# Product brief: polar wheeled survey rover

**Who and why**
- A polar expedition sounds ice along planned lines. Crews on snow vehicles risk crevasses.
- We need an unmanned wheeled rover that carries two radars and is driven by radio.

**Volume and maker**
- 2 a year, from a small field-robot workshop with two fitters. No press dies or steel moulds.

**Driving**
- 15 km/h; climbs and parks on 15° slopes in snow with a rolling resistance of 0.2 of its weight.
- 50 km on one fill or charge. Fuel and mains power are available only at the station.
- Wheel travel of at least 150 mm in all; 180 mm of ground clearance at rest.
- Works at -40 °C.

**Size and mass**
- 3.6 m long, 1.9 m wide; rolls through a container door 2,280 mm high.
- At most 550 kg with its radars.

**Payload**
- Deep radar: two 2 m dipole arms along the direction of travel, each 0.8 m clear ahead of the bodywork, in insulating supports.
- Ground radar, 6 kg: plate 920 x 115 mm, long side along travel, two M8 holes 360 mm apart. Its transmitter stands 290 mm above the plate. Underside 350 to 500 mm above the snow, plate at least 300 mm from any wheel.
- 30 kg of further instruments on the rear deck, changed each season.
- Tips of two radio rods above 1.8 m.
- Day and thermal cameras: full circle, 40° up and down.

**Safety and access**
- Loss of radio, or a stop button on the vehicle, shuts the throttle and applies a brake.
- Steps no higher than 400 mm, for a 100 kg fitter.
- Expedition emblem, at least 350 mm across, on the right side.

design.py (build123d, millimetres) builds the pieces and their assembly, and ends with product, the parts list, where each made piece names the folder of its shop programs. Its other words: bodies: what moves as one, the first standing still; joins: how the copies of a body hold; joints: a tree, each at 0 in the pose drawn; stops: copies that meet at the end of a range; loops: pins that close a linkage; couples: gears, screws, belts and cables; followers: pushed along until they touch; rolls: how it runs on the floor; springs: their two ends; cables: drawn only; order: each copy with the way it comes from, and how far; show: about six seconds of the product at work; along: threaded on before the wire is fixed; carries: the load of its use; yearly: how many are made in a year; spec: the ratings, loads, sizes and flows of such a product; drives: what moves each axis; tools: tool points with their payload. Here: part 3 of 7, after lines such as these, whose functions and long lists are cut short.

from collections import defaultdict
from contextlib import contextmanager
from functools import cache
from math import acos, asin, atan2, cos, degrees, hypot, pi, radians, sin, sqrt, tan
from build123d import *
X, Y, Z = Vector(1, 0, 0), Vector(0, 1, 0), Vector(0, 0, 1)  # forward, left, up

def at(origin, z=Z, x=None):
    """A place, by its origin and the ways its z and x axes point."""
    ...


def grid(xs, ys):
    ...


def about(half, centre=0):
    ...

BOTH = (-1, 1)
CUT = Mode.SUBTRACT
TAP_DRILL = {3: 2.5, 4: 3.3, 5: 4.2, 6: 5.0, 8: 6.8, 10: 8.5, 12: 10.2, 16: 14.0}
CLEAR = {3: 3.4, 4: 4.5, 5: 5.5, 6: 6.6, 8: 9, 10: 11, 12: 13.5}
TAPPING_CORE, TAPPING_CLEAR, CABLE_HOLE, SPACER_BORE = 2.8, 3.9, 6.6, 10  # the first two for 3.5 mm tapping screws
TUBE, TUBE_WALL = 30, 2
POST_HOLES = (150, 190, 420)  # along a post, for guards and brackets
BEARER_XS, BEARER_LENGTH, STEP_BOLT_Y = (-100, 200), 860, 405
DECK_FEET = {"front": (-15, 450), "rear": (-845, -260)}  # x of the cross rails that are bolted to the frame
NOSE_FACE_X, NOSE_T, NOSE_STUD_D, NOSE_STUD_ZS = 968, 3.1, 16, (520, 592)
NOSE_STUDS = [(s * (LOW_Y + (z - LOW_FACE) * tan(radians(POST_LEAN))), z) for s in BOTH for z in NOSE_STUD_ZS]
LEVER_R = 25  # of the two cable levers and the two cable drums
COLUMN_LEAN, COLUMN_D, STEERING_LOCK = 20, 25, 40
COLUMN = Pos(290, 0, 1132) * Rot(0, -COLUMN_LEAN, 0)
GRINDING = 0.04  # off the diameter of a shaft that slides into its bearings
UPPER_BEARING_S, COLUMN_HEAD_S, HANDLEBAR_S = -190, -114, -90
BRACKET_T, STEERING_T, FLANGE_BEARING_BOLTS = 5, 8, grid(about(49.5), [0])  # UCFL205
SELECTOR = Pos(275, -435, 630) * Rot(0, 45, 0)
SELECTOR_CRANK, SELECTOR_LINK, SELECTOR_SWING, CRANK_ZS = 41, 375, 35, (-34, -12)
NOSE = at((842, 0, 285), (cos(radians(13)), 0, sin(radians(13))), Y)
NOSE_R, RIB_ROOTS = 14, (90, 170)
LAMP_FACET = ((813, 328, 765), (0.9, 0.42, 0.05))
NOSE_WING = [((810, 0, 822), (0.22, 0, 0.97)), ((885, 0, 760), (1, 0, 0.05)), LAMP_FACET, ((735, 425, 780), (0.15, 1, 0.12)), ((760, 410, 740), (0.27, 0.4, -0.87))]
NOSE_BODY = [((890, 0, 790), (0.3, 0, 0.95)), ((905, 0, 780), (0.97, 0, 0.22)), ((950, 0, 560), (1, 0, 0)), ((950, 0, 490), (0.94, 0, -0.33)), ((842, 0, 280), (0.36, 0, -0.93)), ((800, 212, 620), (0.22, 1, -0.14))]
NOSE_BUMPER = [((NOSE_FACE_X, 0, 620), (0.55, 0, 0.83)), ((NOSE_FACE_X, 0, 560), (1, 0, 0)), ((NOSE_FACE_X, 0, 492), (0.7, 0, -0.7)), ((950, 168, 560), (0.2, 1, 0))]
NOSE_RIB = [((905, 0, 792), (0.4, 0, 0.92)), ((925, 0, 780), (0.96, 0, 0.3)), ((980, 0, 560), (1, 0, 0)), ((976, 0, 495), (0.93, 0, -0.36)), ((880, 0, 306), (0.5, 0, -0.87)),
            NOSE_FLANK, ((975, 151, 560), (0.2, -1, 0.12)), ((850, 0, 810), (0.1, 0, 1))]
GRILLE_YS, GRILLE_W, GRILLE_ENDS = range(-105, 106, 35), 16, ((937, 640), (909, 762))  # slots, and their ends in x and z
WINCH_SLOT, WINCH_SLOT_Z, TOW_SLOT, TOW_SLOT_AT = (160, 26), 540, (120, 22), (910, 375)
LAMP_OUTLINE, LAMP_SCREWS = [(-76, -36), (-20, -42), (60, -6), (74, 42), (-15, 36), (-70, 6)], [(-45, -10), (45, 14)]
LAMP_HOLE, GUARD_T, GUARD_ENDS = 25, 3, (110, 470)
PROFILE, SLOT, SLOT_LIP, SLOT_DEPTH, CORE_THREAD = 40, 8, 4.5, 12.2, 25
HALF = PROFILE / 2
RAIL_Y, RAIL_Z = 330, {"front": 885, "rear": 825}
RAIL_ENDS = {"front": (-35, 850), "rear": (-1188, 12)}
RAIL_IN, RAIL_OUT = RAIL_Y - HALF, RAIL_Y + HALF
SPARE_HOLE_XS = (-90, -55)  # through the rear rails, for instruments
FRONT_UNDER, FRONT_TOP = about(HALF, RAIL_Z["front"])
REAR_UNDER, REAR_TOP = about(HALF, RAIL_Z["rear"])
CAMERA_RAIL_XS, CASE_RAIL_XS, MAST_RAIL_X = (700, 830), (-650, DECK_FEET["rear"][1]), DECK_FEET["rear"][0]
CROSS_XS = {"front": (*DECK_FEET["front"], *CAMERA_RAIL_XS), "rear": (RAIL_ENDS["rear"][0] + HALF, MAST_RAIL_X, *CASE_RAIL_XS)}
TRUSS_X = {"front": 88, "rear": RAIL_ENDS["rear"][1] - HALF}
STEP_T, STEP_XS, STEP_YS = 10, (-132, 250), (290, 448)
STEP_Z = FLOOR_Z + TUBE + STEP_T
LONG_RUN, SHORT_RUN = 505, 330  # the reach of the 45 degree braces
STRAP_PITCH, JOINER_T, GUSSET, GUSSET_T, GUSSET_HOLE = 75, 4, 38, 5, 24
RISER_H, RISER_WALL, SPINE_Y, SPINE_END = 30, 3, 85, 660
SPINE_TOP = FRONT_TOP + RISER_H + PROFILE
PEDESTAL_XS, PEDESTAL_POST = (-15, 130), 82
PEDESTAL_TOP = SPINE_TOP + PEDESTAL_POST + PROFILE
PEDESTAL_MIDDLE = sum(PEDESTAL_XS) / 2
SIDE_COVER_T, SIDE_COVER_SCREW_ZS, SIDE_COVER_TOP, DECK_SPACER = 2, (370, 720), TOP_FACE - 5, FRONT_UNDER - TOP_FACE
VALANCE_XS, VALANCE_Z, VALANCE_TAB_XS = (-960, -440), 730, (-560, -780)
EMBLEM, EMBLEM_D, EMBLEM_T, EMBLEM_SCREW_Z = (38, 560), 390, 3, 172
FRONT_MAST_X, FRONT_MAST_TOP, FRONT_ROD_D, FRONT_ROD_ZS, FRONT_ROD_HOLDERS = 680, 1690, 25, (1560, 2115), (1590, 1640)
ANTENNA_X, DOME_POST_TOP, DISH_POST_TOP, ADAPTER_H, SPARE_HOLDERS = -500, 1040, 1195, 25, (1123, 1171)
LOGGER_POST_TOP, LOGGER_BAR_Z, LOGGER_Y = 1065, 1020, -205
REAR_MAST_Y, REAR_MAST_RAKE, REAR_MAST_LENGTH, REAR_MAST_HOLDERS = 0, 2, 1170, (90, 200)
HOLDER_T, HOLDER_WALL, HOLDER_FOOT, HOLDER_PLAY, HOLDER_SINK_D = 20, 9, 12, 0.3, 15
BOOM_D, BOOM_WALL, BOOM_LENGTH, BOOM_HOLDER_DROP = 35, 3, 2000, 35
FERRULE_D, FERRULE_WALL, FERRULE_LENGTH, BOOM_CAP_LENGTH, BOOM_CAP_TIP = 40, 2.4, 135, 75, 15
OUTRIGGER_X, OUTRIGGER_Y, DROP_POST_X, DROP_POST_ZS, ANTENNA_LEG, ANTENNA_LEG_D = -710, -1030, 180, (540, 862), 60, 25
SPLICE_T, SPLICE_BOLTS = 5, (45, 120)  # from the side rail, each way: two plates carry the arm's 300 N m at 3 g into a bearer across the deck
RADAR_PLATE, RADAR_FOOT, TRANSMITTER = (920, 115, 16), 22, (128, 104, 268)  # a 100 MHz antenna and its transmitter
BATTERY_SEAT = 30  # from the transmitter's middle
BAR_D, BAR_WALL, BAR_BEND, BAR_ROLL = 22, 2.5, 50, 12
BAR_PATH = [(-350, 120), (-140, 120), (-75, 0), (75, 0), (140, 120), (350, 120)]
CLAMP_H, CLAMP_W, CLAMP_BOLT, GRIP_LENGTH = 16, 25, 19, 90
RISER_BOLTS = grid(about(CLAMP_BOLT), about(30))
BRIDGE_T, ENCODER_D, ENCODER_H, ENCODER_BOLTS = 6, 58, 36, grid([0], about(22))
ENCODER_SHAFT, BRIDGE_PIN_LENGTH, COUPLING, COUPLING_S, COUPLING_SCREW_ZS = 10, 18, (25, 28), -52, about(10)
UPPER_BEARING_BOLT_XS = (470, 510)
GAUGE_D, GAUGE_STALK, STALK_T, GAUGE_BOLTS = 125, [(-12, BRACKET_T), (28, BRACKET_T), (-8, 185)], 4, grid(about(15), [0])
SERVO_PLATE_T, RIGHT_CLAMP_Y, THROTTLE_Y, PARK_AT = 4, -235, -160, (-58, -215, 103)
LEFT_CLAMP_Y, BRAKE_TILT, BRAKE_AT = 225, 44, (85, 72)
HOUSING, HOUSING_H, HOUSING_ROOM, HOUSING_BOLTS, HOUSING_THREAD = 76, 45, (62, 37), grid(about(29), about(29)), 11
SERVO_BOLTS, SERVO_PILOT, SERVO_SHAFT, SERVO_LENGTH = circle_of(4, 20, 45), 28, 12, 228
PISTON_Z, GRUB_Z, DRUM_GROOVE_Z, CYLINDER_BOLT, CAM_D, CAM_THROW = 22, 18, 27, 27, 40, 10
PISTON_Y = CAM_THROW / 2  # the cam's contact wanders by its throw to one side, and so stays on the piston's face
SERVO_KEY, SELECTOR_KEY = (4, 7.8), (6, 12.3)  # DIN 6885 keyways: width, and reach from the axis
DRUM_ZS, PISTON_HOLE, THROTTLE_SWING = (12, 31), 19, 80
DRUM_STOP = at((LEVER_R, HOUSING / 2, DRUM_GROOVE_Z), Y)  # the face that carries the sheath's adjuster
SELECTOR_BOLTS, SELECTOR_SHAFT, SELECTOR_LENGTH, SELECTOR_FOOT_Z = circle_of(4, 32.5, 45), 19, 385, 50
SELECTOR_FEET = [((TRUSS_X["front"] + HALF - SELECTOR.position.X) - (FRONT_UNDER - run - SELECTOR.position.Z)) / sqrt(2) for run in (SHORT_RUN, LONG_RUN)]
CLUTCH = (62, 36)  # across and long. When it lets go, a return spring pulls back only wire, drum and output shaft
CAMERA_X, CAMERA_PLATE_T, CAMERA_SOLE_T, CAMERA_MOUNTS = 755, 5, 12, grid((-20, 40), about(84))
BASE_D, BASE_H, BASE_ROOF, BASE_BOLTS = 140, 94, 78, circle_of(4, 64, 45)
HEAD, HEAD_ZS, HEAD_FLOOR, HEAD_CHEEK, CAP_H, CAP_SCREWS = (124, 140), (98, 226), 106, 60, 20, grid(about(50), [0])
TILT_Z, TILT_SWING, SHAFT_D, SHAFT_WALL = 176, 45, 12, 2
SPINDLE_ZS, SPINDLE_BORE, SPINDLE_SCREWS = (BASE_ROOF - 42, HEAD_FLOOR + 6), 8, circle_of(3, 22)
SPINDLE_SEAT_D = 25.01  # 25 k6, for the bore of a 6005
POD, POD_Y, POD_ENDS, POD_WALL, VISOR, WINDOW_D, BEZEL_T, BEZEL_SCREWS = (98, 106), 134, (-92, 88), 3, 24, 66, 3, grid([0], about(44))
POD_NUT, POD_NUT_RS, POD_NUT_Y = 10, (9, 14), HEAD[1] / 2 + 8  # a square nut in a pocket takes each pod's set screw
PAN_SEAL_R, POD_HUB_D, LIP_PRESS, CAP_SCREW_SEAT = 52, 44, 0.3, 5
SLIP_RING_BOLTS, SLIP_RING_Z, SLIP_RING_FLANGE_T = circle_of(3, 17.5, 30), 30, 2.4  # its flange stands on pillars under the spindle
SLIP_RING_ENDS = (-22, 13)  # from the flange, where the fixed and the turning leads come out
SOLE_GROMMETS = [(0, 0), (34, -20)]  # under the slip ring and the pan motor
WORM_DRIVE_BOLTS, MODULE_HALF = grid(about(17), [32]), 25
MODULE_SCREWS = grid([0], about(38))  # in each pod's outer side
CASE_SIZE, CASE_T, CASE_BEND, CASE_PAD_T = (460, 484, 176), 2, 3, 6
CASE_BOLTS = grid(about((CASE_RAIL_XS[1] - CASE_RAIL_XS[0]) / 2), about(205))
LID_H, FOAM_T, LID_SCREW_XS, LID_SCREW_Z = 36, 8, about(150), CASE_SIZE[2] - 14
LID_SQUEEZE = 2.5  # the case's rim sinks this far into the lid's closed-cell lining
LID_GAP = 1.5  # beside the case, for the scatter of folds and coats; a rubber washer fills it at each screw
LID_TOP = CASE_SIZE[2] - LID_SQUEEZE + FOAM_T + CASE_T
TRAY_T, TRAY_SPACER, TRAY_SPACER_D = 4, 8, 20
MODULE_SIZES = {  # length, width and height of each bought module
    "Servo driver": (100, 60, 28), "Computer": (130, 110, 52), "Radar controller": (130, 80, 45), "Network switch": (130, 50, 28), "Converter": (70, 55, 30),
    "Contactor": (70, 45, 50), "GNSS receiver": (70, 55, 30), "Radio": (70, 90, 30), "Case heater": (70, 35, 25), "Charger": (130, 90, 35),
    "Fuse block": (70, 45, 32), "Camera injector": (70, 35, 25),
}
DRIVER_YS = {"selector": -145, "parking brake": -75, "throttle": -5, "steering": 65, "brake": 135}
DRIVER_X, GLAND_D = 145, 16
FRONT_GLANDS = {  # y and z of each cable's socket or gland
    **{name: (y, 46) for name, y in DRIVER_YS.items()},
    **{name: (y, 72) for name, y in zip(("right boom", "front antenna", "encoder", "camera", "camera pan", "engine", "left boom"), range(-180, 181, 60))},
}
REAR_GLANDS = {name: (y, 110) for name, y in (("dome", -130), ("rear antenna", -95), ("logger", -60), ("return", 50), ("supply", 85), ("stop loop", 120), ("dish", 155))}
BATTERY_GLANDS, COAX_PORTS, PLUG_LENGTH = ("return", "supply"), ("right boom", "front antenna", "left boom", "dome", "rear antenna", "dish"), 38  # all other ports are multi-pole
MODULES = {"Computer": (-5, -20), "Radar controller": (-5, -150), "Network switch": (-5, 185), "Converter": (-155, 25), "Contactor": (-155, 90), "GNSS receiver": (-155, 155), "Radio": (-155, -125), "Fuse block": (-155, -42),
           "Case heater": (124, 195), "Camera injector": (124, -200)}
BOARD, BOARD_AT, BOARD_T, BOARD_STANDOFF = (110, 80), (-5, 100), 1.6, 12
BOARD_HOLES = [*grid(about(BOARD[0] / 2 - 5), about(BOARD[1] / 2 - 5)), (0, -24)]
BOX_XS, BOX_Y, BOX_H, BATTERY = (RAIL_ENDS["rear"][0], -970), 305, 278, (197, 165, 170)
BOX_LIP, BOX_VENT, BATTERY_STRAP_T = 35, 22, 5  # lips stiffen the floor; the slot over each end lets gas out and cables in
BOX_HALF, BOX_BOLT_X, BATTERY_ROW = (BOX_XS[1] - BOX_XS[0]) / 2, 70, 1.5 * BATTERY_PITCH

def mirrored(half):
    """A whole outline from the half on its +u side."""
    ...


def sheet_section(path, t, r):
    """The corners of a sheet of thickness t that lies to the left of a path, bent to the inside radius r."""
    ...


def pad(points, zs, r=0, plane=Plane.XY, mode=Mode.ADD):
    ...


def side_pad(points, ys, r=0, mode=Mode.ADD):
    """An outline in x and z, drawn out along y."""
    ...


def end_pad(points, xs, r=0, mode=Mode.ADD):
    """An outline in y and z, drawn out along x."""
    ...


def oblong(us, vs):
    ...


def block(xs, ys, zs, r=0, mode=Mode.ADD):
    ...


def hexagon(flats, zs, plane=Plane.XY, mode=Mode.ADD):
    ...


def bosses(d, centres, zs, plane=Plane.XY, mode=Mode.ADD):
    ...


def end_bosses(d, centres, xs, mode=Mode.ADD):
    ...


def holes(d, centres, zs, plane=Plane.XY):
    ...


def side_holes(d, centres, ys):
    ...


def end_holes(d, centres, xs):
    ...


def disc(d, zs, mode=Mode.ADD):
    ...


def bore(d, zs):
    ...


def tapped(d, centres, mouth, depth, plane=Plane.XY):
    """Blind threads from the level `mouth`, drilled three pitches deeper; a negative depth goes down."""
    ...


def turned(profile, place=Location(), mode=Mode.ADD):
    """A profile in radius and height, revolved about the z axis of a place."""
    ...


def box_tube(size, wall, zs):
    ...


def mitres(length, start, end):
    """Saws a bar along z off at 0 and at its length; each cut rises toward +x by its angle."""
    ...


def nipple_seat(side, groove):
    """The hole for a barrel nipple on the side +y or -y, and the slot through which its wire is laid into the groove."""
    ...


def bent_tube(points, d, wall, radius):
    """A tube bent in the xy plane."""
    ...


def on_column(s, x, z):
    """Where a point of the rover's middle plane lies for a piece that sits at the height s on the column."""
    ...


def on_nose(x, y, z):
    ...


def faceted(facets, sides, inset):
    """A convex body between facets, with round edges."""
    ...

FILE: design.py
@cache
def nose_body(inset, rim=0):
    """The nose's outside, or with an inset of one wall its inside."""
    with BuildPart() as body:
        for facets, sides in ((NOSE_BODY, BOTH), (NOSE_WING, BOTH), (NOSE_BUMPER, BOTH), (NOSE_RIB, [1]), (NOSE_RIB, [-1])):
            add(faceted(facets, sides, inset))
        split(bisect_by=Plane.XY.offset(rim), keep=Keep.TOP)
    return body.part


def creases(part):
    """The edges at which two faces meet at an angle."""
    normals = {}
    for face in part.faces():
        for edge in face.edges():
            normals.setdefault(edge, []).append(face.normal_at(edge @ 0.5))
    return [edge for edge, (first, *others) in normals.items() if others and first.get_angle(others[0]) > 2]


def nose_slots():
    """Centre, length, width and direction of each slot, seen along the pull."""
    low, high = (on_nose(x, 0, z).Y for x, z in GRILLE_ENDS)
    return [
        *[((y, (low + high) / 2), high - low, GRILLE_W, 90) for y in GRILLE_YS],
        ((0, on_nose(NOSE_FACE_X, 0, WINCH_SLOT_Z).Y), *WINCH_SLOT, 0),
        ((0, on_nose(TOW_SLOT_AT[0], 0, TOW_SLOT_AT[1]).Y), *TOW_SLOT, 0),
    ]


def lamp_place(s):
    (x, y, z), (u, v, w) = LAMP_FACET
    return at((x, s * y, z), (u, s * v, w), (-s * v, u, 0))


def make_nose():
    with BuildPart() as nose:
        add(nose_body(0))
        fillet([edge for edge in creases(nose.part) if RIB_ROOTS[0] < abs((edge @ 0.5).X) < RIB_ROOTS[1] and (edge @ 0.5).Z > 1], 2)
        add(nose_body(NOSE_T), mode=CUT)
        with BuildSketch():
            for centre, length, width, turn in nose_slots():
                with Locations(centre):
                    SlotOverall(length, width, rotation=turn)
        extrude(amount=300, mode=CUT)
        holes(CLEAR[6], NOSE_STUDS, about(NOSE_T + 1), Plane(NOSE.inverse() * at((NOSE_FACE_X, 0, 0), X)))
        for s in BOTH:
            facet = Plane(NOSE.inverse() * lamp_place(s))
            holes(LAMP_HOLE, [(0, 0)], about(NOSE_T + 1), facet)
            holes(CLEAR[5], [(s * u, v) for u, v in LAMP_SCREWS], about(NOSE_T + 1), facet)
    return nose.part


def make_reflector():
    with BuildPart() as reflector:
        turned([(0, 0), (14, 0), (14, 5, 3), (0, 5)])
    return reflector.part


def headlamp(s):
    with BuildPart() as lamp:
        pad([(s * u, v) for u, v in LAMP_OUTLINE], (0, 16), 16)
        fillet(lamp.edges().group_by(Axis.Z)[-1], 10)
        disc(24, (-20, 0))  # bulb holder
        holes(5, [(s * u, v) for u, v in LAMP_SCREWS], (0, 10))
    return lamp.part


def make_left_headlamp():
    return headlamp(1)


def make_right_headlamp():
    return headlamp(-1)


def make_splash_guard():
    low, high = GUARD_ENDS
    with BuildPart() as guard:
        pad([(-95, low), (35, low), (15, high), (-200, high), (-200, low + 130)], about(GUARD_T / 2), 15)
        holes(CLEAR[6], grid([0], POST_HOLES[1:]), about(GUARD_T))
    return guard.part

# ---------------------------------------------------------------- Deck


def profile_corners():
    """The outline of the slotted profile, counter-clockwise."""
    lip, floor = HALF - SLOT_LIP, HALF - SLOT_DEPTH
    side = [(HALF, HALF - 3), (HALF - 0.9, HALF - 0.9), (HALF - 3, HALF), *mirrored([(SLOT / 2, HALF), (SLOT / 2, lip), (10, lip), (10, floor + 5), (5, floor)])]
    return [p for turn in ((1, 0), (0, 1), (-1, 0), (0, -1)) for p in [(u * turn[0] - v * turn[1], u * turn[1] + v * turn[0]) for u, v in side]]


def profile_voids():
    return [oblong(about(2.7, u), about(2.7, v)) for u, v in grid(about(15), about(15))]


def profile(length, taps=(), x_holes=(), y_holes=(), cuts=(0, 0)):
    """A length of profile along z. taps: 0 and 1 for the ends whose core is tapped M8; the holes go across it."""
    with BuildPart() as bar:
        zs = (-PROFILE, length + PROFILE)
        pad(profile_corners(), zs)
        for void in profile_voids():
            pad(void, zs, mode=CUT)
        bore(TAP_DRILL[8], zs)
        mitres(length, *cuts)
        for end in taps:
            bore(8, about(CORE_THREAD, end * length))
        if x_holes:
            end_holes(CLEAR[8], grid([0], x_holes), about(PROFILE))
        if y_holes:
            side_holes(CLEAR[8], grid([0], y_holes), about(PROFILE))
    return bar.part


def side_rail(end, across, upright):
    start = RAIL_ENDS[end][0]
    return profile(RAIL_ENDS[end][1] - start, x_holes=[x - start for x in (*CROSS_XS[end], *across)], y_holes=[x - start for x in (TRUSS_X[end], *upright)])


def make_front_rail():
    return side_rail("front", [], [])


def make_rear_rail():
    return side_rail("rear", [OUTRIGGER_X, *SPARE_HOLE_XS], [ANTENNA_X])


def make_cross_rail():
    return profile(2 * RAIL_IN, (0, 1))


def make_spine_bearer():
    return profile(2 * RAIL_IN, (0, 1), y_holes=about(SPINE_Y, RAIL_IN))


def make_front_beam():
    return profile(2 * RAIL_OUT, y_holes=about(RAIL_Y, RAIL_OUT))


def make_front_truss_post():
    return profile(FRONT_UNDER - STEP_Z, (0, 1))


def make_rear_truss_post():
    return profile(REAR_UNDER - STEP_Z, (0, 1))


def make_long_brace():
    return profile(LONG_RUN * sqrt(2), cuts=(45, -45))


def make_short_brace():
    return profile(SHORT_RUN * sqrt(2), cuts=(45, -45))


def make_spine_rail():
    return profile(SPINE_END - RAIL_ENDS["front"][0])


def make_pedestal_post():
    return profile(PEDESTAL_POST, [1])


def make_pedestal_rail():
    span = PEDESTAL_XS[1] - PEDESTAL_XS[0]
    return profile(span + PROFILE, y_holes=(HALF, HALF + span))


def make_pedestal_tie():
    return profile(2 * SPINE_Y - PROFILE)


def make_front_mast():
    return profile(FRONT_MAST_TOP - FRONT_TOP)


def make_dome_post():
    return profile(DOME_POST_TOP - REAR_TOP, (0, 1))


def make_dish_post():
    return profile(DISH_POST_TOP - REAR_TOP, (0, 1))


def make_logger_post():
    return profile(LOGGER_POST_TOP - REAR_TOP, y_holes=[LOGGER_BAR_Z - REAR_TOP], cuts=(REAR_MAST_RAKE, 0))


def make_logger_bar():
    return profile(REAR_MAST_Y - HALF + RAIL_IN, (0, 1), x_holes=about(30, LOGGER_Y + RAIL_IN))


def make_outrigger_arm():
    return profile(-OUTRIGGER_Y - HALF - RAIL_OUT, [1], y_holes=[y - HALF for y in SPLICE_BOLTS])


def make_outrigger_bearer():
    return profile(2 * RAIL_IN, [1], y_holes=[y - HALF for y in SPLICE_BOLTS])


def make_splice_plate():
    with BuildPart() as plate:
        block(about(HALF), about(SPLICE_BOLTS[1] + 16), (0, SPLICE_T), 6)
        holes(CLEAR[8], [(0, s * y) for s in BOTH for y in SPLICE_BOLTS] + [(0, 0)], (0, SPLICE_T))
    return plate.part


def make_outrigger_bar():
    return profile(2 * DROP_POST_X - PROFILE, (0, 1), x_holes=[DROP_POST_X - HALF])


def make_drop_post():
    return profile(DROP_POST_ZS[1] - DROP_POST_ZS[0], [0], x_holes=[RAIL_Z["rear"] - DROP_POST_ZS[0]])


def make_slot_nut():
    with BuildPart() as nut:
        end_pad(mirrored([(4.3, -6.4), (6.75, -4), (6.75, 0), (3.9, 0), (3.9, 1.2)]), about(9))
        bosses(3, [(6.5, 0)], (SLOT_LIP - SLOT_DEPTH, -6))  # a sprung ball keeps it where it is set
        bore(8, about(8))
    return nut.part


def make_gusset():
    with BuildPart() as gusset:
        side_pad([(0, 0), (GUSSET, 0), (GUSSET, GUSSET_T), (GUSSET_T, GUSSET), (0, GUSSET)], about(18))
        block((GUSSET_T, GUSSET), about(15), (GUSSET_T, GUSSET), mode=CUT)
        holes(9.5, [(GUSSET_HOLE, 0)], (0, GUSSET_T))
        end_holes(9.5, [(0, GUSSET_HOLE)], (0, GUSSET_T))
    return gusset.part


def make_brace_strap():
    with BuildPart() as strap:
        block((-16, STRAP_PITCH + 16), about(16), (0, JOINER_T), 14)
        holes(CLEAR[8], grid((0, STRAP_PITCH), [0]), (0, JOINER_T))
    return strap.part


def make_step_plate():
    with BuildPart() as step:
        block(STEP_XS, [y - RAIL_Y for y in STEP_YS], about(STEP_T / 2), 10)
        holes(CLEAR[8], grid(TRUSS_X.values(), [0]) + grid(BEARER_XS, [STEP_BOLT_Y - RAIL_Y]), about(STEP_T))
    return step.part


def spacer(d, length):
    with BuildPart() as part:
        disc(d, (0, length))
        bore(SPACER_BORE, (0, length))
    return part.part


def make_deck_spacer():
    return spacer(TUBE, DECK_SPACER)


def make_antenna_leg():
    return spacer(ANTENNA_LEG_D, ANTENNA_LEG)


def make_spine_riser():
    """A bar under a spine rail, as long as this; x is across and y is up."""
    with BuildPart() as riser:
        box_tube(RISER_H, RISER_WALL, (RAIL_ENDS["front"][0], SPINE_END))
        side_holes(CLEAR[8], grid([0], DECK_FEET["front"]), about(RISER_H))
    return riser.part


def make_side_cover():
    """Of metal, as the exhaust runs behind it. It comes off sideways with its truss, which opens the way to belt and engine."""
    zs, rear = about(SIDE_COVER_T / 2), VALANCE_XS[1] + 2
    with BuildPart() as cover:
        pad([(-300, STEP_Z + 1), (270, STEP_Z + 1), (320, 480), (320, 660), (420, SIDE_COVER_TOP), (rear, SIDE_COVER_TOP), (rear, VALANCE_Z), (-370, 660), (-370, 420)], zs, 10)
        block(about(42, SELECTOR.position.X - 12), about(45, SELECTOR.position.Z - 68), zs, 20, CUT)  # for the selector link
        for x in range(-330, -110, 30):
            block(about(5, x), (440, 600), zs, 4, CUT)  # cooling air for engine and variator
        holes(CLEAR[8], grid(TRUSS_X.values(), SIDE_COVER_SCREW_ZS), zs)
    return cover.part


def make_rear_valance():
    zs, (rear, front), top = about(SIDE_COVER_T / 2), VALANCE_XS, SIDE_COVER_TOP
    tabs = [point for x in VALANCE_TAB_XS for point in ((x + 25, top), (x + 25, REAR_TOP - 2), (x - 25, REAR_TOP - 2), (x - 25, top))]
    with BuildPart() as valance:
        pad([(front, VALANCE_Z), (front, top), *tabs, (rear, top), (rear + 20, VALANCE_Z)], zs, 10)
        holes(CLEAR[8], grid(VALANCE_TAB_XS, [RAIL_Z["rear"]]), zs)
    return valance.part


def make_emblem_disc():
    with BuildPart() as emblem:
        disc(EMBLEM_D, (0, EMBLEM_T))
        holes(CLEAR[8], grid([x - EMBLEM[0] for x in TRUSS_X.values()], about(EMBLEM_SCREW_Z)), (0, EMBLEM_T))
    return emblem.part


# ---------------------------------------------------------------- Masts, booms and radar


def pole_holder(d):
    """A ring round a pole along z, on a foot that one sunk screw holds to the profile at -x."""
    foot, half = -d / 2 - HOLDER_FOOT, d / 2 + HOLDER_WALL
    with BuildPart() as holder:
        pad([(foot, -half, 2), (half, -half, 12), (half, half, 12), (foot, half, 2)], about(HOLDER_T / 2))
        bore(d + HOLDER_PLAY, about(HOLDER_T))
        end_holes(CLEAR[8], [(0, 0)], (foot, 0))
        end_holes(HOLDER_SINK_D, [(0, 0)], (foot + GUSSET_T, half))
        side_holes(6, [(0, 0)], (0, half))
    return holder.part


def make_rod_holder():
    return pole_holder(FRONT_ROD_D)


def make_mast_holder():
    return pole_holder(BOOM_D)


def make_boom_holder():
    half, tab = BOOM_D / 2 + HOLDER_WALL, -BOOM_HOLDER_DROP - 12
    with BuildPart() as holder:
        pad([(-half, tab, 1), (GUSSET_T - half, tab, 1), (GUSSET_T - half, 6 - half, 6), (half, 6 - half, 12), (half, half, 12), (-half, half, 2)], about(HOLDER_T / 2))
        bore(BOOM_D + HOLDER_PLAY, about(HOLDER_T))
        end_holes(CLEAR[8], [(-BOOM_HOLDER_DROP, 0)], (-half, 0))
        side_holes(6, [(0, 0)], (0, half))
    return holder.part


def rod_antenna(d, length):
    with BuildPart() as antenna:
        turned([(0, -18), (9, -18), (9, 0), (d / 2, 0), (d / 2, length, 5), (0, length)])  # N socket below
    return antenna.part


def make_front_antenna():
    return rod_antenna(FRONT_ROD_D, FRONT_ROD_ZS[1] - FRONT_ROD_ZS[0])


def make_rear_antenna():
    return rod_antenna(BOOM_D, REAR_MAST_LENGTH)


def make_antenna_adapter():
    with BuildPart() as adapter:
        disc(8, (-18, 0))
        hexagon(24, (0, ADAPTER_H))
        disc(15.875, (ADAPTER_H, ADAPTER_H + 14))  # 5/8-11 UNC
    return adapter.part


def make_dome_antenna():
    with BuildPart() as antenna:
        turned([(0, 0), (20, 0), (26, 14), (58, 24, 6), (54, 74, 38), (0, 76)])
        bore(15.875, (0, 17))
    return antenna.part


def make_dish_antenna():
    with BuildPart() as antenna:
        turned([(0, 0), (22, 0), (36, 14), (90, 20, 3), (90, 30, 4), (35, 44, 60), (0, 44)])
        bore(15.875, (0, 17))
    return antenna.part


def make_boom():
    """An insulating tube with the deep radar's dipole wire inside; z runs forward to its tip."""
    with BuildPart() as boom:
        disc(BOOM_D, (-BOOM_LENGTH, -BOOM_CAP_TIP))
        bore(BOOM_D - 2 * BOOM_WALL, (-BOOM_LENGTH, 0))
    return boom.part


def make_boom_ferrule():
    with BuildPart() as ferrule:
        disc(FERRULE_D, (-FERRULE_LENGTH, 0))
        bore(FERRULE_D - 2 * FERRULE_WALL, (-FERRULE_LENGTH, 0))
    return ferrule.part


def make_boom_cap():
    r, inside = FERRULE_D / 2 + 1, BOOM_D / 2 + 0.1
    with BuildPart() as cap:
        turned([(inside, -BOOM_CAP_LENGTH), (r, -BOOM_CAP_LENGTH), (r, 0, 10), (0, 0), (0, -BOOM_CAP_TIP), (inside, -BOOM_CAP_TIP)])
    return cap.part


def make_radar_antenna():
    length, width, thick = RADAR_PLATE
    with BuildPart() as antenna:
        block(about(length / 2), about(width / 2), (-thick, 0), 10)
        for x in about(DROP_POST_X):
            end_pad(mirrored([(45, 0), (45, 8), (16, RADAR_FOOT)]), about(18, x))
        holes(CLEAR[8], grid(about(DROP_POST_X), [0]), about(RADAR_FOOT))
        holes(CLEAR[6], grid(about(45), [0]), about(thick))
    return antenna.part


def make_radar_transmitter():
    length, width, high = TRANSMITTER
    with BuildPart() as body:
        block(about(length / 2 + 2), about(width / 2 + 2), (0, 52), 10)
        block(about(length / 2 + 1), about(BATTERY_SEAT), (52, high - 8), 4)
        bosses(16, grid((15, 50), [0]), (high - 8, high + 22))  # fibre-optic plugs
        for x in about(33):
            for s in BOTH:
                block(about(22, x), sorted((s * width / 2, s * (width / 2 + 5))), (176, 202), 2)  # battery latches
        block(about(length / 2 + 4), about(width / 2 + 3), (182, 196), 8)
        for s in BOTH:
            block(about(length / 2), sorted((s * BATTERY_SEAT, s * width / 2)), (52, high), mode=CUT)
        holes(6, grid(about(45), [0]), (0, 16))
    return body.part


def make_radar_battery():
    length, width, high = TRANSMITTER
    with BuildPart() as battery:
        block(about(length / 2), (BATTERY_SEAT, width / 2), (52, high), 8)
        for x in about(22):
            block(about(3, x), (width / 2 - 3, width), (52, high), mode=CUT)
    return battery.part


def make_radar_logger():
    with BuildPart() as logger:
        block((10, 92), about(48), (-165, -4), 10)
    return logger.part


def make_logger_cradle():
    with BuildPart() as cradle:
        block((0, 10), about(44), (-168, 36))
        block((0, 96), about(52), (-105, -68), 12)  # strap
        block((0, 96), about(52), (-168, -155), 12)
        block((10, 92), about(48), (-165, 0), 10, CUT)
        end_holes(8, grid(about(30), [0]), (0, 10))
    return cradle.part


# ---------------------------------------------------------------- Handlebar and servos


def make_upper_bearing_bracket():
    s, centre = UPPER_BEARING_S, spot(COLUMN, z=UPPER_BEARING_S - BRACKET_T)
    bend = centre.X + (SPINE_TOP - centre.Z) / tan(radians(COLUMN_LEAN))
    deck = Plane((COLUMN * Pos(0, 0, s)).inverse() * Pos(0, 0, SPINE_TOP))
    rear, front = UPPER_BEARING_BOLT_XS[0] - 18, UPPER_BEARING_BOLT_XS[1] + 18
    with BuildPart() as bracket:
        side_pad(sheet_section([(-70, -BRACKET_T), on_column(s, bend, SPINE_TOP), on_column(s, front, SPINE_TOP)], BRACKET_T, 6), about(SPINE_Y + HALF))
        for k in BOTH:
            pad(oblong((200, rear), (k * 50, k * 150)), (-100, 20), 6, deck, CUT)
        holes(CLEAR[8], grid(UPPER_BEARING_BOLT_XS, about(SPINE_Y)), (0, BRACKET_T), deck)
        bore(40, (-BRACKET_T, 0))
        holes(CLEAR[12], FLANGE_BEARING_BOLTS, (-BRACKET_T, 0))
    return bracket.part


def make_handlebar():
    return bent_tube(BAR_PATH, BAR_D, BAR_WALL, BAR_BEND)


def make_grip():
    with BuildPart() as grip:
        turned([(BAR_D / 2, -GRIP_LENGTH), (15, -GRIP_LENGTH), (15, -8), (18, -6), (18, 4, 3), (0, 4), (0, 0), (BAR_D / 2, 0)])
    return grip.part


def make_bar_clamp_half():
    with BuildPart() as half:
        block(about(CLAMP_BOLT + 8), (0.5, CLAMP_H), about(CLAMP_W / 2), 2)
        bore(BAR_D, about(CLAMP_W))
        side_holes(CLEAR[6], grid(about(CLAMP_BOLT), [0]), (0, CLAMP_H))
    return half.part


def make_encoder_bridge():
    with BuildPart() as bridge:
        block(about(29), about(42), (0, BRIDGE_T), 6)
        bore(ENCODER_SHAFT, (0, BRIDGE_T))
        holes(CLEAR[6], RISER_BOLTS, (0, BRIDGE_T))
    return bridge.part


def make_steering_encoder():
    with BuildPart() as case:
        turned([(0, 0), (ENCODER_D / 2, 0), (ENCODER_D / 2, -ENCODER_H, 3), (5.05, -ENCODER_H), (5.05, -30.1), (10.05, -30.1), (10.05, -19.9), (0, -19.9)])
        holes(4, ENCODER_BOLTS, (-11, 0))
    return case.part


def make_steering_encoder_shaft():
    tip = COUPLING_S + 4
    with BuildPart() as shaft:
        disc(ENCODER_SHAFT, (tip, -30))
        disc(20, (-30, -20))
        block((ENCODER_SHAFT / 2 - 0.5, ENCODER_SHAFT), about(5), (tip, tip + 10), mode=CUT)  # flat for the set screw
    return shaft.part


def make_bridge_pin():
    with BuildPart() as pin:
        disc(ENCODER_SHAFT, (0, BRIDGE_PIN_LENGTH))
        chamfer(pin.edges().filter_by(GeomType.CIRCLE), 0.5)
    return pin.part


def make_encoder_coupling():
    r, half = COUPLING[0] / 2, COUPLING[1] / 2
    folds = [(r - 3 * (k % 2), 1.5 * k) for k in range(-4, 5)]
    with BuildPart() as coupling:
        turned([(ENCODER_SHAFT / 2, -half), (r, -half), *folds, (r, half), (ENCODER_SHAFT / 2, half)])
        bore(2 * r - 8, about(6))
        end_holes(4, grid([0], COUPLING_SCREW_ZS), (0, r))
    return coupling.part


def make_encoder_arm():
    column = Pos(0, 0, -PEDESTAL_TOP) * COLUMN
    centre, tip = column.position, spot(column, 34)
    rear, front = PEDESTAL_XS[0] - HALF, PEDESTAL_XS[1] + HALF
    with BuildPart() as arm:
        side_pad(sheet_section([(rear, 0), (centre.X - centre.Z / tan(radians(COLUMN_LEAN)), 0), (tip.X, tip.Z)], BRACKET_T, 8), about(SPINE_Y + HALF))
        for k in BOTH:
            pad([(front - 10, k * 125), (front + 36, k * 33, 15), (400, k * 33), (400, k * 125)], (-10, 100), mode=CUT)
        holes(CLEAR[8], grid([*PEDESTAL_XS, PEDESTAL_MIDDLE], about(SPINE_Y)), (0, BRACKET_T))
        holes(CLEAR[4], ENCODER_BOLTS, (0, BRACKET_T), Plane(column))
    return arm.part


def gauge_place():
    """The gauge's back, on the rear face of its stalk, counted from the column."""
    foot, top = (Vector(x, 0, z) for x, z in GAUGE_STALK[1:])
    up = (top - foot).normalized()
    return at(top - up * 35 + up.cross(Y) * STALK_T, up.cross(Y), up)


def make_gauge_stalk():
    with BuildPart() as stalk:
        side_pad(sheet_section(GAUGE_STALK, STALK_T, 5), about(30))
        holes(CLEAR[4], ENCODER_BOLTS, (BRACKET_T, BRACKET_T + STALK_T))
        holes(CLEAR[5], GAUGE_BOLTS, (-STALK_T, 0), Plane(gauge_place()))
    return stalk.part


def make_gauge():
    r = GAUGE_D / 2
    with BuildPart() as gauge:
        turned([(0, 0), (r - 3, 0, 24), (r - 2, 48), (r, 48), (r, 58, 3), (r - 8, 58), (r - 9, 54), (0, 54)])
        holes(5, GAUGE_BOLTS, (0, 11))
    return gauge.part


def throttle_place():
    return Pos(0, THROTTLE_Y, CLAMP_H + SERVO_PLATE_T)


def park_place():
    return at(PARK_AT, -X, Z)


def brake_place():
    return Pos(BRAKE_AT[0], 0, BRAKE_AT[1])


def make_right_servo_plate():
    x, y, z = PARK_AT
    zs = (CLAMP_H, CLAMP_H + SERVO_PLATE_T)
    with BuildPart() as plate:
        side_pad(sheet_section([(x, z + HOUSING / 2), (x, CLAMP_H), (HOUSING / 2, CLAMP_H)], SERVO_PLATE_T, 5), about(HOUSING / 2, y))
        block(about(HOUSING / 2), (y, THROTTLE_Y + HOUSING / 2), zs, 6)
        holes(CLEAR[6], grid(about(CLAMP_BOLT), [RIGHT_CLAMP_Y]), zs)
        for place in (throttle_place(), park_place()):
            holes(CLEAR[5], HOUSING_BOLTS, (-SERVO_PLATE_T, 0), Plane(place))
    return plate.part


def make_left_servo_plate():
    x, z = BRAKE_AT
    step = x - HOUSING / 2 - 10
    with BuildPart() as plate:
        side_pad(sheet_section([(-30, CLAMP_H), (step + 3, CLAMP_H), (step + 3, z - SERVO_PLATE_T), (x + HOUSING / 2, z - SERVO_PLATE_T)], SERVO_PLATE_T, 5), about(HOUSING / 2))
        holes(CLEAR[6], grid(about(CLAMP_BOLT), [0]), (CLAMP_H, CLAMP_H + SERVO_PLATE_T))
        holes(CLEAR[5], HOUSING_BOLTS, (-SERVO_PLATE_T, 0), Plane(brake_place()))
    return plate.part


def housing_block():
    """A block under a gear motor, with a room for what its shaft turns."""
    block(about(HOUSING / 2), about(HOUSING / 2), (0, HOUSING_H), 4)
    bore(HOUSING_ROOM[0], (0, HOUSING_ROOM[1]))
    bore(SERVO_PILOT + 0.1, (0, HOUSING_H))  # the motor's pilot
    holes(CLEAR[5], SERVO_BOLTS, (HOUSING_ROOM[1], HOUSING_H))
    tapped(5, HOUSING_BOLTS, 0, HOUSING_THREAD)
    end_holes(PISTON_HOLE, [(PISTON_Y, PISTON_Z)], (0, HOUSING / 2))  # for the key to the set screw; plugged


def make_servo_housing():
    with BuildPart() as housing:
        housing_block()
        end_holes(PISTON_HOLE, [(PISTON_Y, PISTON_Z)], (-HOUSING / 2, 0))
        tapped(6, grid(about(CYLINDER_BOLT, PISTON_Y), [PISTON_Z]), -HOUSING / 2, 22, Plane.YZ)
    return housing.part


def make_drum_housing():
    with BuildPart() as housing:
        housing_block()
        tapped(6, [(0, 0)], 0, -22, Plane(DRUM_STOP))  # opens into the room, in line with the drum's groove
    return housing.part


def make_blanking_plug():
    with BuildPart() as plug:
        turned([(0, -5), (PISTON_HOLE / 2 - 0.5, -5), (PISTON_HOLE / 2 + 0.3, -4), (PISTON_HOLE / 2 + 0.3, 0), (12, 0), (11, 2), (0, 2)])
    return plug.part


def motor_shaft(d, length, grow=0, mode=Mode.ADD):
    """A gear motor's output shaft with its planet carrier, or their room in the case."""
    disc(d + 2 * grow, (-length, 22), mode)
    disc(2 * d + 2 * grow, (22 - grow, 32 + grow), mode)


def shaft_key(size, zs):
    block((0, size[1] - 0.3), about(size[0] / 2 - 0.01), zs)


def keyway(size, zs):
    block((0, size[1]), about(size[0] / 2), zs, mode=CUT)


def gear_motor(front):
    """A gear motor's case; front is its outline next to the flange."""
    with BuildPart() as motor:
        turned([(0, -3), (SERVO_PILOT / 2, -3), (SERVO_PILOT / 2, 0), *front, (26, 76), (23, 77), (23, 80), (25, 81), (25, 186), (29, 188), (29, SERVO_LENGTH, 4), (9, SERVO_LENGTH), (9, SERVO_LENGTH + 16), (0, SERVO_LENGTH + 16)])
        motor_shaft(SERVO_SHAFT, 3, 0.05, CUT)
        holes(5, SERVO_BOLTS, (0, 11))
    return motor.part


def make_servo_motor():
    return gear_motor([(26, 0)])


def make_clutch_servo_motor():
    d, length = CLUTCH
    return gear_motor([(d / 2, 0), (d / 2, length - 3), (26, length)])


def make_servo_shaft():
    with BuildPart() as shaft:
        motor_shaft(SERVO_SHAFT, 33)
        shaft_key(SERVO_KEY, (-32, -12))
    return shaft.part


def grub_hole(reach):
    """A radial M5 thread toward +x, for the set screw that bears on the servo shaft's key."""
    end_holes(5, [(0, GRUB_Z)], (0, reach))


def make_cable_drum():
    r, z = SERVO_SHAFT / 2, DRUM_GROOVE_Z
    with BuildPart() as drum:
        turned([(r, DRUM_ZS[0]), (16, DRUM_ZS[0]), (16, z - 4), (LEVER_R + 2, z - 4), (LEVER_R + 2, z - 1), (LEVER_R - 1, z - 1), (LEVER_R - 1, z + 1), (LEVER_R + 2, z + 1), (LEVER_R + 2, z + 4), (r + 0.5, z + 4), (r, z + 3.5)])
        nipple_seat(-1, z)
        keyway(SERVO_KEY, DRUM_ZS)
        grub_hole(16)
    return drum.part


def make_brake_cam():
    with BuildPart() as cam:
        bosses(CAM_D, [(CAM_THROW, 0)], DRUM_ZS)
        bore(SERVO_SHAFT, DRUM_ZS)
        keyway(SERVO_KEY, DRUM_ZS)
        grub_hole(20)
        end_holes(CLEAR[5], [(0, GRUB_Z)], (18, CAM_D))
    return cam.part


def make_master_cylinder():
    """Its flange lies on z = 0 and its reservoir toward +y."""
    with BuildPart() as cylinder:
        block(about(CYLINDER_BOLT + 8), about(15), (0, 8), 7)
        disc(28, (8, 95))
        side_pad(oblong(about(19), (30, 90)), (8, 48), 6)
        bore(12.8, (0, 8))
        bore(16.1, (7.9, 40.1 + 2 * CAM_THROW))
        holes(CLEAR[6], grid(about(CYLINDER_BOLT), [0]), (0, 8))
    return cylinder.part


def make_master_piston():
    with BuildPart() as piston:
        disc(12.7, (CAM_D / 2 - CAM_THROW - HOUSING / 2, 8))
        disc(16, (8, 40))
    return piston.part


def make_selector_motor():
    with BuildPart() as motor:
        turned([(0, -3), (25, -3), (25, 0), (40.5, 0), (40.5, 60), (39, 61), (40.5, 62), (40.5, 128), (34, 135), (34, 150), (31, 151), (31, 325), (28, 326), (28, 332), (31, 333), (31, SELECTOR_LENGTH, 5), (9, SELECTOR_LENGTH), (9, SELECTOR_LENGTH + 16), (0, SELECTOR_LENGTH + 16)])
        motor_shaft(SELECTOR_SHAFT, 3, 0.05, CUT)
        holes(6, SELECTOR_BOLTS, (0, 14))
    return motor.part


def make_selector_shaft():
    with BuildPart() as shaft:
        motor_shaft(SELECTOR_SHAFT, -CRANK_ZS[0])
        shaft_key(SELECTOR_KEY, (CRANK_ZS[0] + 1, CRANK_ZS[1] + 4))
    return shaft.part


def make_selector_bracket():
    face = -RAIL_OUT - SELECTOR.position.Y
    ys = (face - BRACKET_T, face)
    with BuildPart() as bracket:
        end_pad(sheet_section([(-44, -BRACKET_T), (face, -BRACKET_T), (face, SELECTOR_FOOT_Z)], BRACKET_T, 8), about(44))
        side_pad(oblong((SELECTOR_FEET[0] - 16, SELECTOR_FEET[1] + 16), about(22, SELECTOR_FOOT_Z)), ys, 6)
        side_holes(CLEAR[8], grid(SELECTOR_FEET, [SELECTOR_FOOT_Z]), ys)
        bore(50.3, (-BRACKET_T, 0))
        holes(CLEAR[6], SELECTOR_BOLTS, (-BRACKET_T, 0))
    return bracket.part


def make_selector_crank():
    with BuildPart() as crank:
        pad([(-22, -20, 10), (8, -20, 20), (SELECTOR_CRANK + 11, -9, 8), (SELECTOR_CRANK + 11, 9, 8), (8, 20, 20), (-22, 20, 10)], CRANK_ZS)
        bore(SELECTOR_SHAFT, CRANK_ZS)
        keyway(SELECTOR_KEY, CRANK_ZS)
        holes(8, [(SELECTOR_CRANK, 0)], CRANK_ZS)
        end_holes(8, [(0, sum(CRANK_ZS) / 2)], (-22, 0))
    return crank.part


def make_selector_link():
    with BuildPart() as link:
        block(about(11), (-12, SELECTOR_LINK + 12), (0, BRACKET_T), 10)
        holes(10.2, grid([0], (0, SELECTOR_LINK)), (0, BRACKET_T))
    return link.part


def make_link_screw():
    with BuildPart() as screw:
        turned([(0, -12), (3.4, -12), (4, -11.4), (4, 0), (4.99, 0), (4.99, 6), (8, 6), (8, 13), (0, 13)])
        hexagon(5, (9, 13), mode=CUT)
    return screw.part


# ---------------------------------------------------------------- Camera head


def make_camera_plate():
    rear, front = (x - CAMERA_X for x in CAMERA_RAIL_XS)
    with BuildPart() as plate:
        block((rear - HALF, front + HALF), about(110), (0, CAMERA_PLATE_T), 8)
        holes(CLEAR[8], grid((rear, front), about(40)) + CAMERA_MOUNTS, (0, CAMERA_PLATE_T))
    return plate.part


def make_camera_sole():
    zs = (-CAMERA_SOLE_T, 0)
    with BuildPart() as sole:
        block(about(BASE_D / 2 + 2), about(104), zs, 25)
        holes(CLEAR[8], CAMERA_MOUNTS, zs)
        holes(CLEAR[5], BASE_BOLTS, zs)
        holes(5, SLIP_RING_BOLTS, zs)
        holes(18, SOLE_GROMMETS, zs)
    return sole.part


def make_camera_grommet():
    with BuildPart() as grommet:
        disc(18.6, (-CAMERA_SOLE_T, 0))
        disc(24, (-CAMERA_SOLE_T - 2, -CAMERA_SOLE_T))
        bore(14, (-CAMERA_SOLE_T - 2, 0))
    return grommet.part


def make_slip_ring_pillar():
    with BuildPart() as pillar:
        hexagon(8, (0, SLIP_RING_Z))
        disc(5, (-10, 0))
        bore(5, (SLIP_RING_Z - 11, SLIP_RING_Z))
    return pillar.part


def make_slip_ring():
    with BuildPart() as capsule:
        disc(22, (SLIP_RING_ENDS[0], 4))
        disc(44.5, (0, SLIP_RING_FLANGE_T))
        holes(CLEAR[5], SLIP_RING_BOLTS, (0, SLIP_RING_FLANGE_T))
        bore(12.1, (-18.1, 0.1))
        bore(7.9, (0, 4))
    return capsule.part


def make_slip_ring_rotor():
    with BuildPart() as rotor:
        disc(12, (-18, 0))
        disc(7.8, (0, SLIP_RING_ENDS[1]))
    return rotor.part


def make_camera_base():
    r = BASE_D / 2
    with BuildPart() as base:
        turned([(r - 12, 0), (r, 0), (r, BASE_H - 2), (r - 2, BASE_H), (24, BASE_H), (23.53, BASE_H - 0.5), (23.53, BASE_H - 12), (21, BASE_H - 12), (21, BASE_ROOF), (r - 12, BASE_ROOF)])  # a 6005 is bonded in
        tapped(5, BASE_BOLTS, 0, 12)
        holes(CLEAR[4], [(x, -y) for x, y in WORM_DRIVE_BOLTS], (BASE_ROOF, BASE_H))
    return base.part


def ring(outside, inside, width):
    with BuildPart() as part:
        disc(outside, (0, width))
        bore(inside, (0, width))
    return part.part


def make_pan_bearing_outer_ring():
    return ring(47, 32.4, 12)


def make_pan_bearing_inner_ring():
    return ring(32, 25, 12)


def make_tilt_bearing_outer_ring():
    return ring(21, 15.3, 5)


def make_tilt_bearing_inner_ring():
    return ring(14.9, SHAFT_D, 5)


def make_pan_spindle():
    (tip, top), r, seat = SPINDLE_ZS, SHAFT_D / 2 - 0.01, SPINDLE_SEAT_D / 2
    with BuildPart() as spindle:
        turned([(SPINDLE_BORE / 2, tip), (r - 1, tip), (r, tip + 2), (r, BASE_H - 12), (12, BASE_H - 12), (seat, BASE_H - 11.5), (seat, BASE_H), (14.5, BASE_H), (15, BASE_H + 1),
                (15, HEAD_FLOOR), (28, HEAD_FLOOR), (28, top), (SPINDLE_BORE / 2, top)])
        holes(TAPPING_CLEAR, SPINDLE_SCREWS, (HEAD_FLOOR, top))
    return spindle.part


def make_worm_drive():
    with BuildPart() as case:
        block(about(24), (-24, 38), (0, 30), 5)
        end_bosses(26, [(20, 15)], (24, 44))  # motor
        bore(22.1, (0, 30))
        bore(36.1, (9.9, 20.1))
        holes(4, WORM_DRIVE_BOLTS, (0, 12))
    return case.part


def make_worm_drive_output():
    with BuildPart() as output:
        disc(22, (1, 40))
        disc(36, (10, 20))
        bore(SHAFT_D + 0.02, (0, 40))
        end_holes(4, [(0, 35)], (-12, 0))
    return output.part


def tilt_drive_place():
    return at((0, HEAD_CHEEK, TILT_Z), -Y, -X)

def make_camera_head():
    (long, wide), (low, high) = HEAD, HEAD_ZS
    with BuildPart() as head:
        block(about(long / 2), about(wide / 2), HEAD_ZS, 36)
        block(about(long / 2 - 4), about(HEAD_CHEEK), (HEAD_FLOOR, high), 21, CUT)
        for x, _ in CAP_SCREWS:
            block(about(9, x), about(6), (high - 22, high))
            side_pad([(x * 0.82, high - 22), (x * 1.18, high - 22), (x * 1.18, high - 44)], about(6))
        holes(TAPPING_CORE, CAP_SCREWS, (high - 12, high))
        bore(30.3, (low, HEAD_FLOOR))
        holes(TAPPING_CORE, SPINDLE_SCREWS, (low, HEAD_FLOOR))
        side_holes(18, [(0, TILT_Z)], about(wide))
        for s in BOTH:
            side_holes(21.4, [(0, TILT_Z)], about(5, s * wide / 2))  # two 6801 are potted in epoxy, in line on their shaft, which takes up the print's scatter
        holes(CLEAR[4], WORM_DRIVE_BOLTS, (-12, 0), Plane(tilt_drive_place()))
    return head.part


def make_camera_cap():
    with BuildPart() as cap:
        block(about(HEAD[0] / 2), about(HEAD[1] / 2), (0, CAP_H), 36)
        fillet(cap.edges().group_by(Axis.Z)[-1], 16)
        holes(TAPPING_CLEAR, CAP_SCREWS, (0, CAP_H))
        holes(9, CAP_SCREWS, (CAP_SCREW_SEAT, CAP_H))
    return cap.part


def make_tilt_shaft():
    half = POD_Y - POD[0] / 2 + POD_WALL
    with BuildPart() as shaft:
        disc(SHAFT_D - GRINDING, about(half))
        bore(SHAFT_D - 2 * SHAFT_WALL, about(half))
        side_holes(CABLE_HOLE, [(0, -20)], (0, SHAFT_D))  # for the cameras' leads
    return shaft.part


def pod_outline(inset):
    return [(u, v, 40 - inset) for u, v in oblong(about(POD[0] / 2 - inset), about(POD[1] / 2 - inset))]


def camera_pod(s):
    """A case along z, open in front under a visor; y is up, and its hub points toward the head."""
    (rear, front), top = POD_ENDS, POD[1] / 2
    hub = sorted((-s * (POD_Y - HEAD[1] / 2 - 1), -s * 30))
    with BuildPart() as pod:
        pad(pod_outline(0), (rear, front + VISOR))
        chamfer(pod.edges().group_by(Axis.Z)[0], 3)
        end_bosses(POD_HUB_D, [(0, 0)], hub)
        pad(pod_outline(POD_WALL), (rear + POD_WALL + 1, front + VISOR), mode=CUT)
        end_pad([(-top, front), (-10, front), (top, front + VISOR), (-top, front + VISOR)], about(POD[0]), mode=CUT)
        for k in BOTH:
            block(about(7), sorted((k * 39, k * (top - 1))), (rear + POD_WALL, front - BEZEL_T))  # ribs for the screws
        holes(TAPPING_CORE, BEZEL_SCREWS, (front - 16, front - BEZEL_T))
        end_holes(SHAFT_D + 0.1, [(0, 0)], hub)
        side_holes(CLEAR[6], [(-s * (POD_Y - POD_NUT_Y), 0)], (0, POD_HUB_D / 2))
        block(sorted((-s * (POD_Y - POD_NUT_Y - POD_NUT / 2), -s * POD_Y)), (POD_NUT_RS[0] - 0.3, POD_NUT_RS[1]), about(POD_NUT / 2 + 0.15), mode=CUT)
        block(sorted((s * MODULE_HALF, s * (POD[0] / 2 - 1))), about(5), (rear + POD_WALL, 46))  # the camera's seat
        end_holes(CLEAR[4], MODULE_SCREWS, sorted((s * MODULE_HALF, s * POD[0] / 2)))
    return pod.part


def make_right_camera_pod():
    return camera_pod(-1)


def make_left_camera_pod():
    return camera_pod(1)


def make_square_nut():
    with BuildPart() as nut:
        block(about(POD_NUT / 2), about(POD_NUT / 2), POD_NUT_RS)
        bore(6, POD_NUT_RS)
    return nut.part


def lip_seal(r, high):
    """A ring whose lip wipes a face at z = 0."""
    with BuildPart() as seal:
        turned([(r, high), (r, 2), (r + 3, -LIP_PRESS), (r + 4, -LIP_PRESS), (r + 1.5, 2.2), (r + 4, 2.2), (r + 4, high)])
    return seal.part


def make_pan_seal():
    return lip_seal(PAN_SEAL_R, HEAD_ZS[0] - BASE_H)


def make_tilt_seal():
    return lip_seal(POD_HUB_D / 2 - LIP_PRESS, 4.5)


def make_pod_bezel():
    with BuildPart() as bezel:
        pad(pod_outline(POD_WALL + 0.4), (0, BEZEL_T))
        bore(WINDOW_D, (0, BEZEL_T))
        holes(TAPPING_CLEAR, BEZEL_SCREWS, (0, BEZEL_T))
    return bezel.part


def make_pod_window():
    with BuildPart() as window:
        disc(WINDOW_D + 8, (-2, 0))
    return window.part


def make_camera_module():
    with BuildPart() as module:
        block(about(MODULE_HALF), about(28), (-48, 55), 4)
        disc(48, (55, 78))
        for s in BOTH:
            end_holes(4, MODULE_SCREWS, sorted((s * (MODULE_HALF - 9), s * MODULE_HALF)))
    return module.part


# ---------------------------------------------------------------- Case, batteries and stop circuit


def folded_tray(long, wide, high):
    """A floor with four walls folded up, by its outside sizes."""
    bend, gap = CASE_T + CASE_BEND, CASE_T + 0.2
    for shape, across, along in ((side_pad, long, wide), (end_pad, wide, long)):
        shape(sheet_section(mirrored([(-across / 2, high), (-across / 2, 0)]), CASE_T, CASE_BEND), about(along / 2 - bend - 1))
        for s in BOTH:
            shape(oblong(about(CASE_T / 2, s * (across - CASE_T) / 2), (bend + 2, high)), about(along / 2 - gap))


def make_case():
    long, wide, high = CASE_SIZE
    with BuildPart() as case:
        folded_tray(long, wide, high)
        holes(CLEAR[8], CASE_BOLTS, (0, CASE_T))
        end_holes(GLAND_D + 0.3, FRONT_GLANDS.values(), (0, long))
        end_holes(GLAND_D + 0.3, REAR_GLANDS.values(), (-long, 0))
        side_holes(6.4, grid(LID_SCREW_XS, [LID_SCREW_Z]), about(wide))  # for M5 clinch nuts
    return case.part


def make_case_lid():
    long, wide, _ = CASE_SIZE
    with BuildPart() as lid:
        folded_tray(long + 2 * CASE_T + 8, wide + 2 * (CASE_T + LID_GAP), LID_H)
        side_holes(CLEAR[5], grid(LID_SCREW_XS, [LID_TOP - LID_SCREW_Z]), about(wide))
    return lid.part


def make_lid_washer():
    return ring(14, CLEAR[5], LID_GAP)


def foam_sheet(long, wide, thick=FOAM_T):
    with BuildPart() as sheet:
        block(about(long / 2), about(wide / 2), (0, thick), 4)
    return sheet.part


def make_lid_lining():
    return foam_sheet(CASE_SIZE[0] + 4, CASE_SIZE[1])


def make_wall_lining():
    return foam_sheet(CASE_SIZE[0] - 18, CASE_SIZE[2] - 36)


def make_battery_lining():
    return foam_sheet(2 * BATTERY_ROW, BATTERY[2] - BOX_LIP - 10)


def make_battery_side_lining():
    return foam_sheet(2 * BOX_HALF - 58, BATTERY[2] - 10)  # between the flanges of the box's ends


def make_corner_seal():
    with BuildPart() as bead:
        block(about(3), about(3), (CASE_T, CASE_SIZE[2] - LID_SQUEEZE))
    return bead.part


def make_case_pad():
    return spacer(38, CASE_PAD_T)


def make_tray_spacer():
    return spacer(TRAY_SPACER_D, TRAY_SPACER)


def make_clinch_nut():
    with BuildPart() as nut:
        turned([(2.5, -0.9), (3.2, -0.9), (3.2, 0), (4.35, 0), (4.35, 2), (2.5, 2)])
    return nut.part


def module_screws(piece):
    return grid(about(MODULE_SIZES[piece][0] / 2 + 6), [0])


def tray_modules():
    return [*MODULES.items(), *[("Servo driver", (DRIVER_X, y)) for y in DRIVER_YS.values()]]


def make_electronics_tray():
    zs = (-TRAY_T, 0)
    with BuildPart() as tray:
        block(about(CASE_SIZE[0] / 2 - 16), about(CASE_SIZE[1] / 2 - 18), zs, 10)
        holes(CLEAR[8], CASE_BOLTS, zs)
        holes(4, [(x + u, y + v) for piece, (x, y) in tray_modules() for u, v in module_screws(piece)], zs)
        holes(3, [(BOARD_AT[0] + u, BOARD_AT[1] + v) for u, v in BOARD_HOLES], zs)
    return tray.part


def module(piece, fins=0):
    """A bought module in its case, with two lugs and a keyed socket on top."""
    long, wide, high = MODULE_SIZES[piece]
    with BuildPart() as case:
        block(about(long / 2), about(wide / 2), (0, high), 2)
        block(about(long / 2 + 11), about(9), (0, 2), 2)
        for k in range(fins):
            block(about(long / 2 - 26, -26 / 2), about(2, (k - (fins - 1) / 2) * 9), (high - 6, high), mode=CUT)
        block((long / 2 - 18, long / 2 - 4), about(wide / 2 - 5), (high, high + 8))
        holes(CLEAR[4], module_screws(piece), (0, 2))
    return case.part


def make_servo_driver():
    return module("Servo driver")


def make_computer():
    return module("Computer", 9)


def make_radar_controller():
    return module("Radar controller", 5)


def make_network_switch():
    return module("Network switch")


def make_converter():
    return module("Converter")


def make_contactor():
    return module("Contactor")


def make_fuse_block():
    return module("Fuse block")


def make_camera_injector():
    return module("Camera injector")


def make_gnss_receiver():
    return module("GNSS receiver")


def make_radio():
    return module("Radio")


def make_case_heater():
    return module("Case heater")


def make_charger():
    return module("Charger", 7)


def make_controller_board():
    with BuildPart() as board:
        block(about(BOARD[0] / 2), about(BOARD[1] / 2), (0, BOARD_T))
        holes(3.2, BOARD_HOLES, (0, BOARD_T))
    return board.part


def make_board_standoff():
    with BuildPart() as standoff:
        hexagon(5.5, (0, BOARD_STANDOFF))
        disc(3, (-5, 0))
        bore(3, (BOARD_STANDOFF - 8, BOARD_STANDOFF))
    return standoff.part


def make_gland():
    with BuildPart() as gland:
        turned([(0, -9), (GLAND_D / 2, -9), (GLAND_D / 2, 9), (10, 9), (10, 22, 4), (0, 22)])
        hexagon(20, (0, 5))
        bore(10.2, (-9, 22))
    return gland.part


def make_gland_nut():
    with BuildPart() as nut:
        hexagon(22, (0, 5))
        bore(GLAND_D, (0, 5))
    return nut.part


def make_panel_socket():
    with BuildPart() as socket:
        disc(GLAND_D, (-9, 13))
        hexagon(20, (0, 3))
        bore(10.2, (-9, 13))
        block((0, 6.5), about(1), (5, 13), mode=CUT)  # keyway
    return socket.part


def make_cable_plug():
    with BuildPart() as plug:
        turned([(GLAND_D / 2, 5), (10.5, 5), (10.5, 19), (9, 20), (9, PLUG_LENGTH - 6), (7, PLUG_LENGTH), (5.1, PLUG_LENGTH), (5.1, 13), (GLAND_D / 2, 13)])
    return plug.part
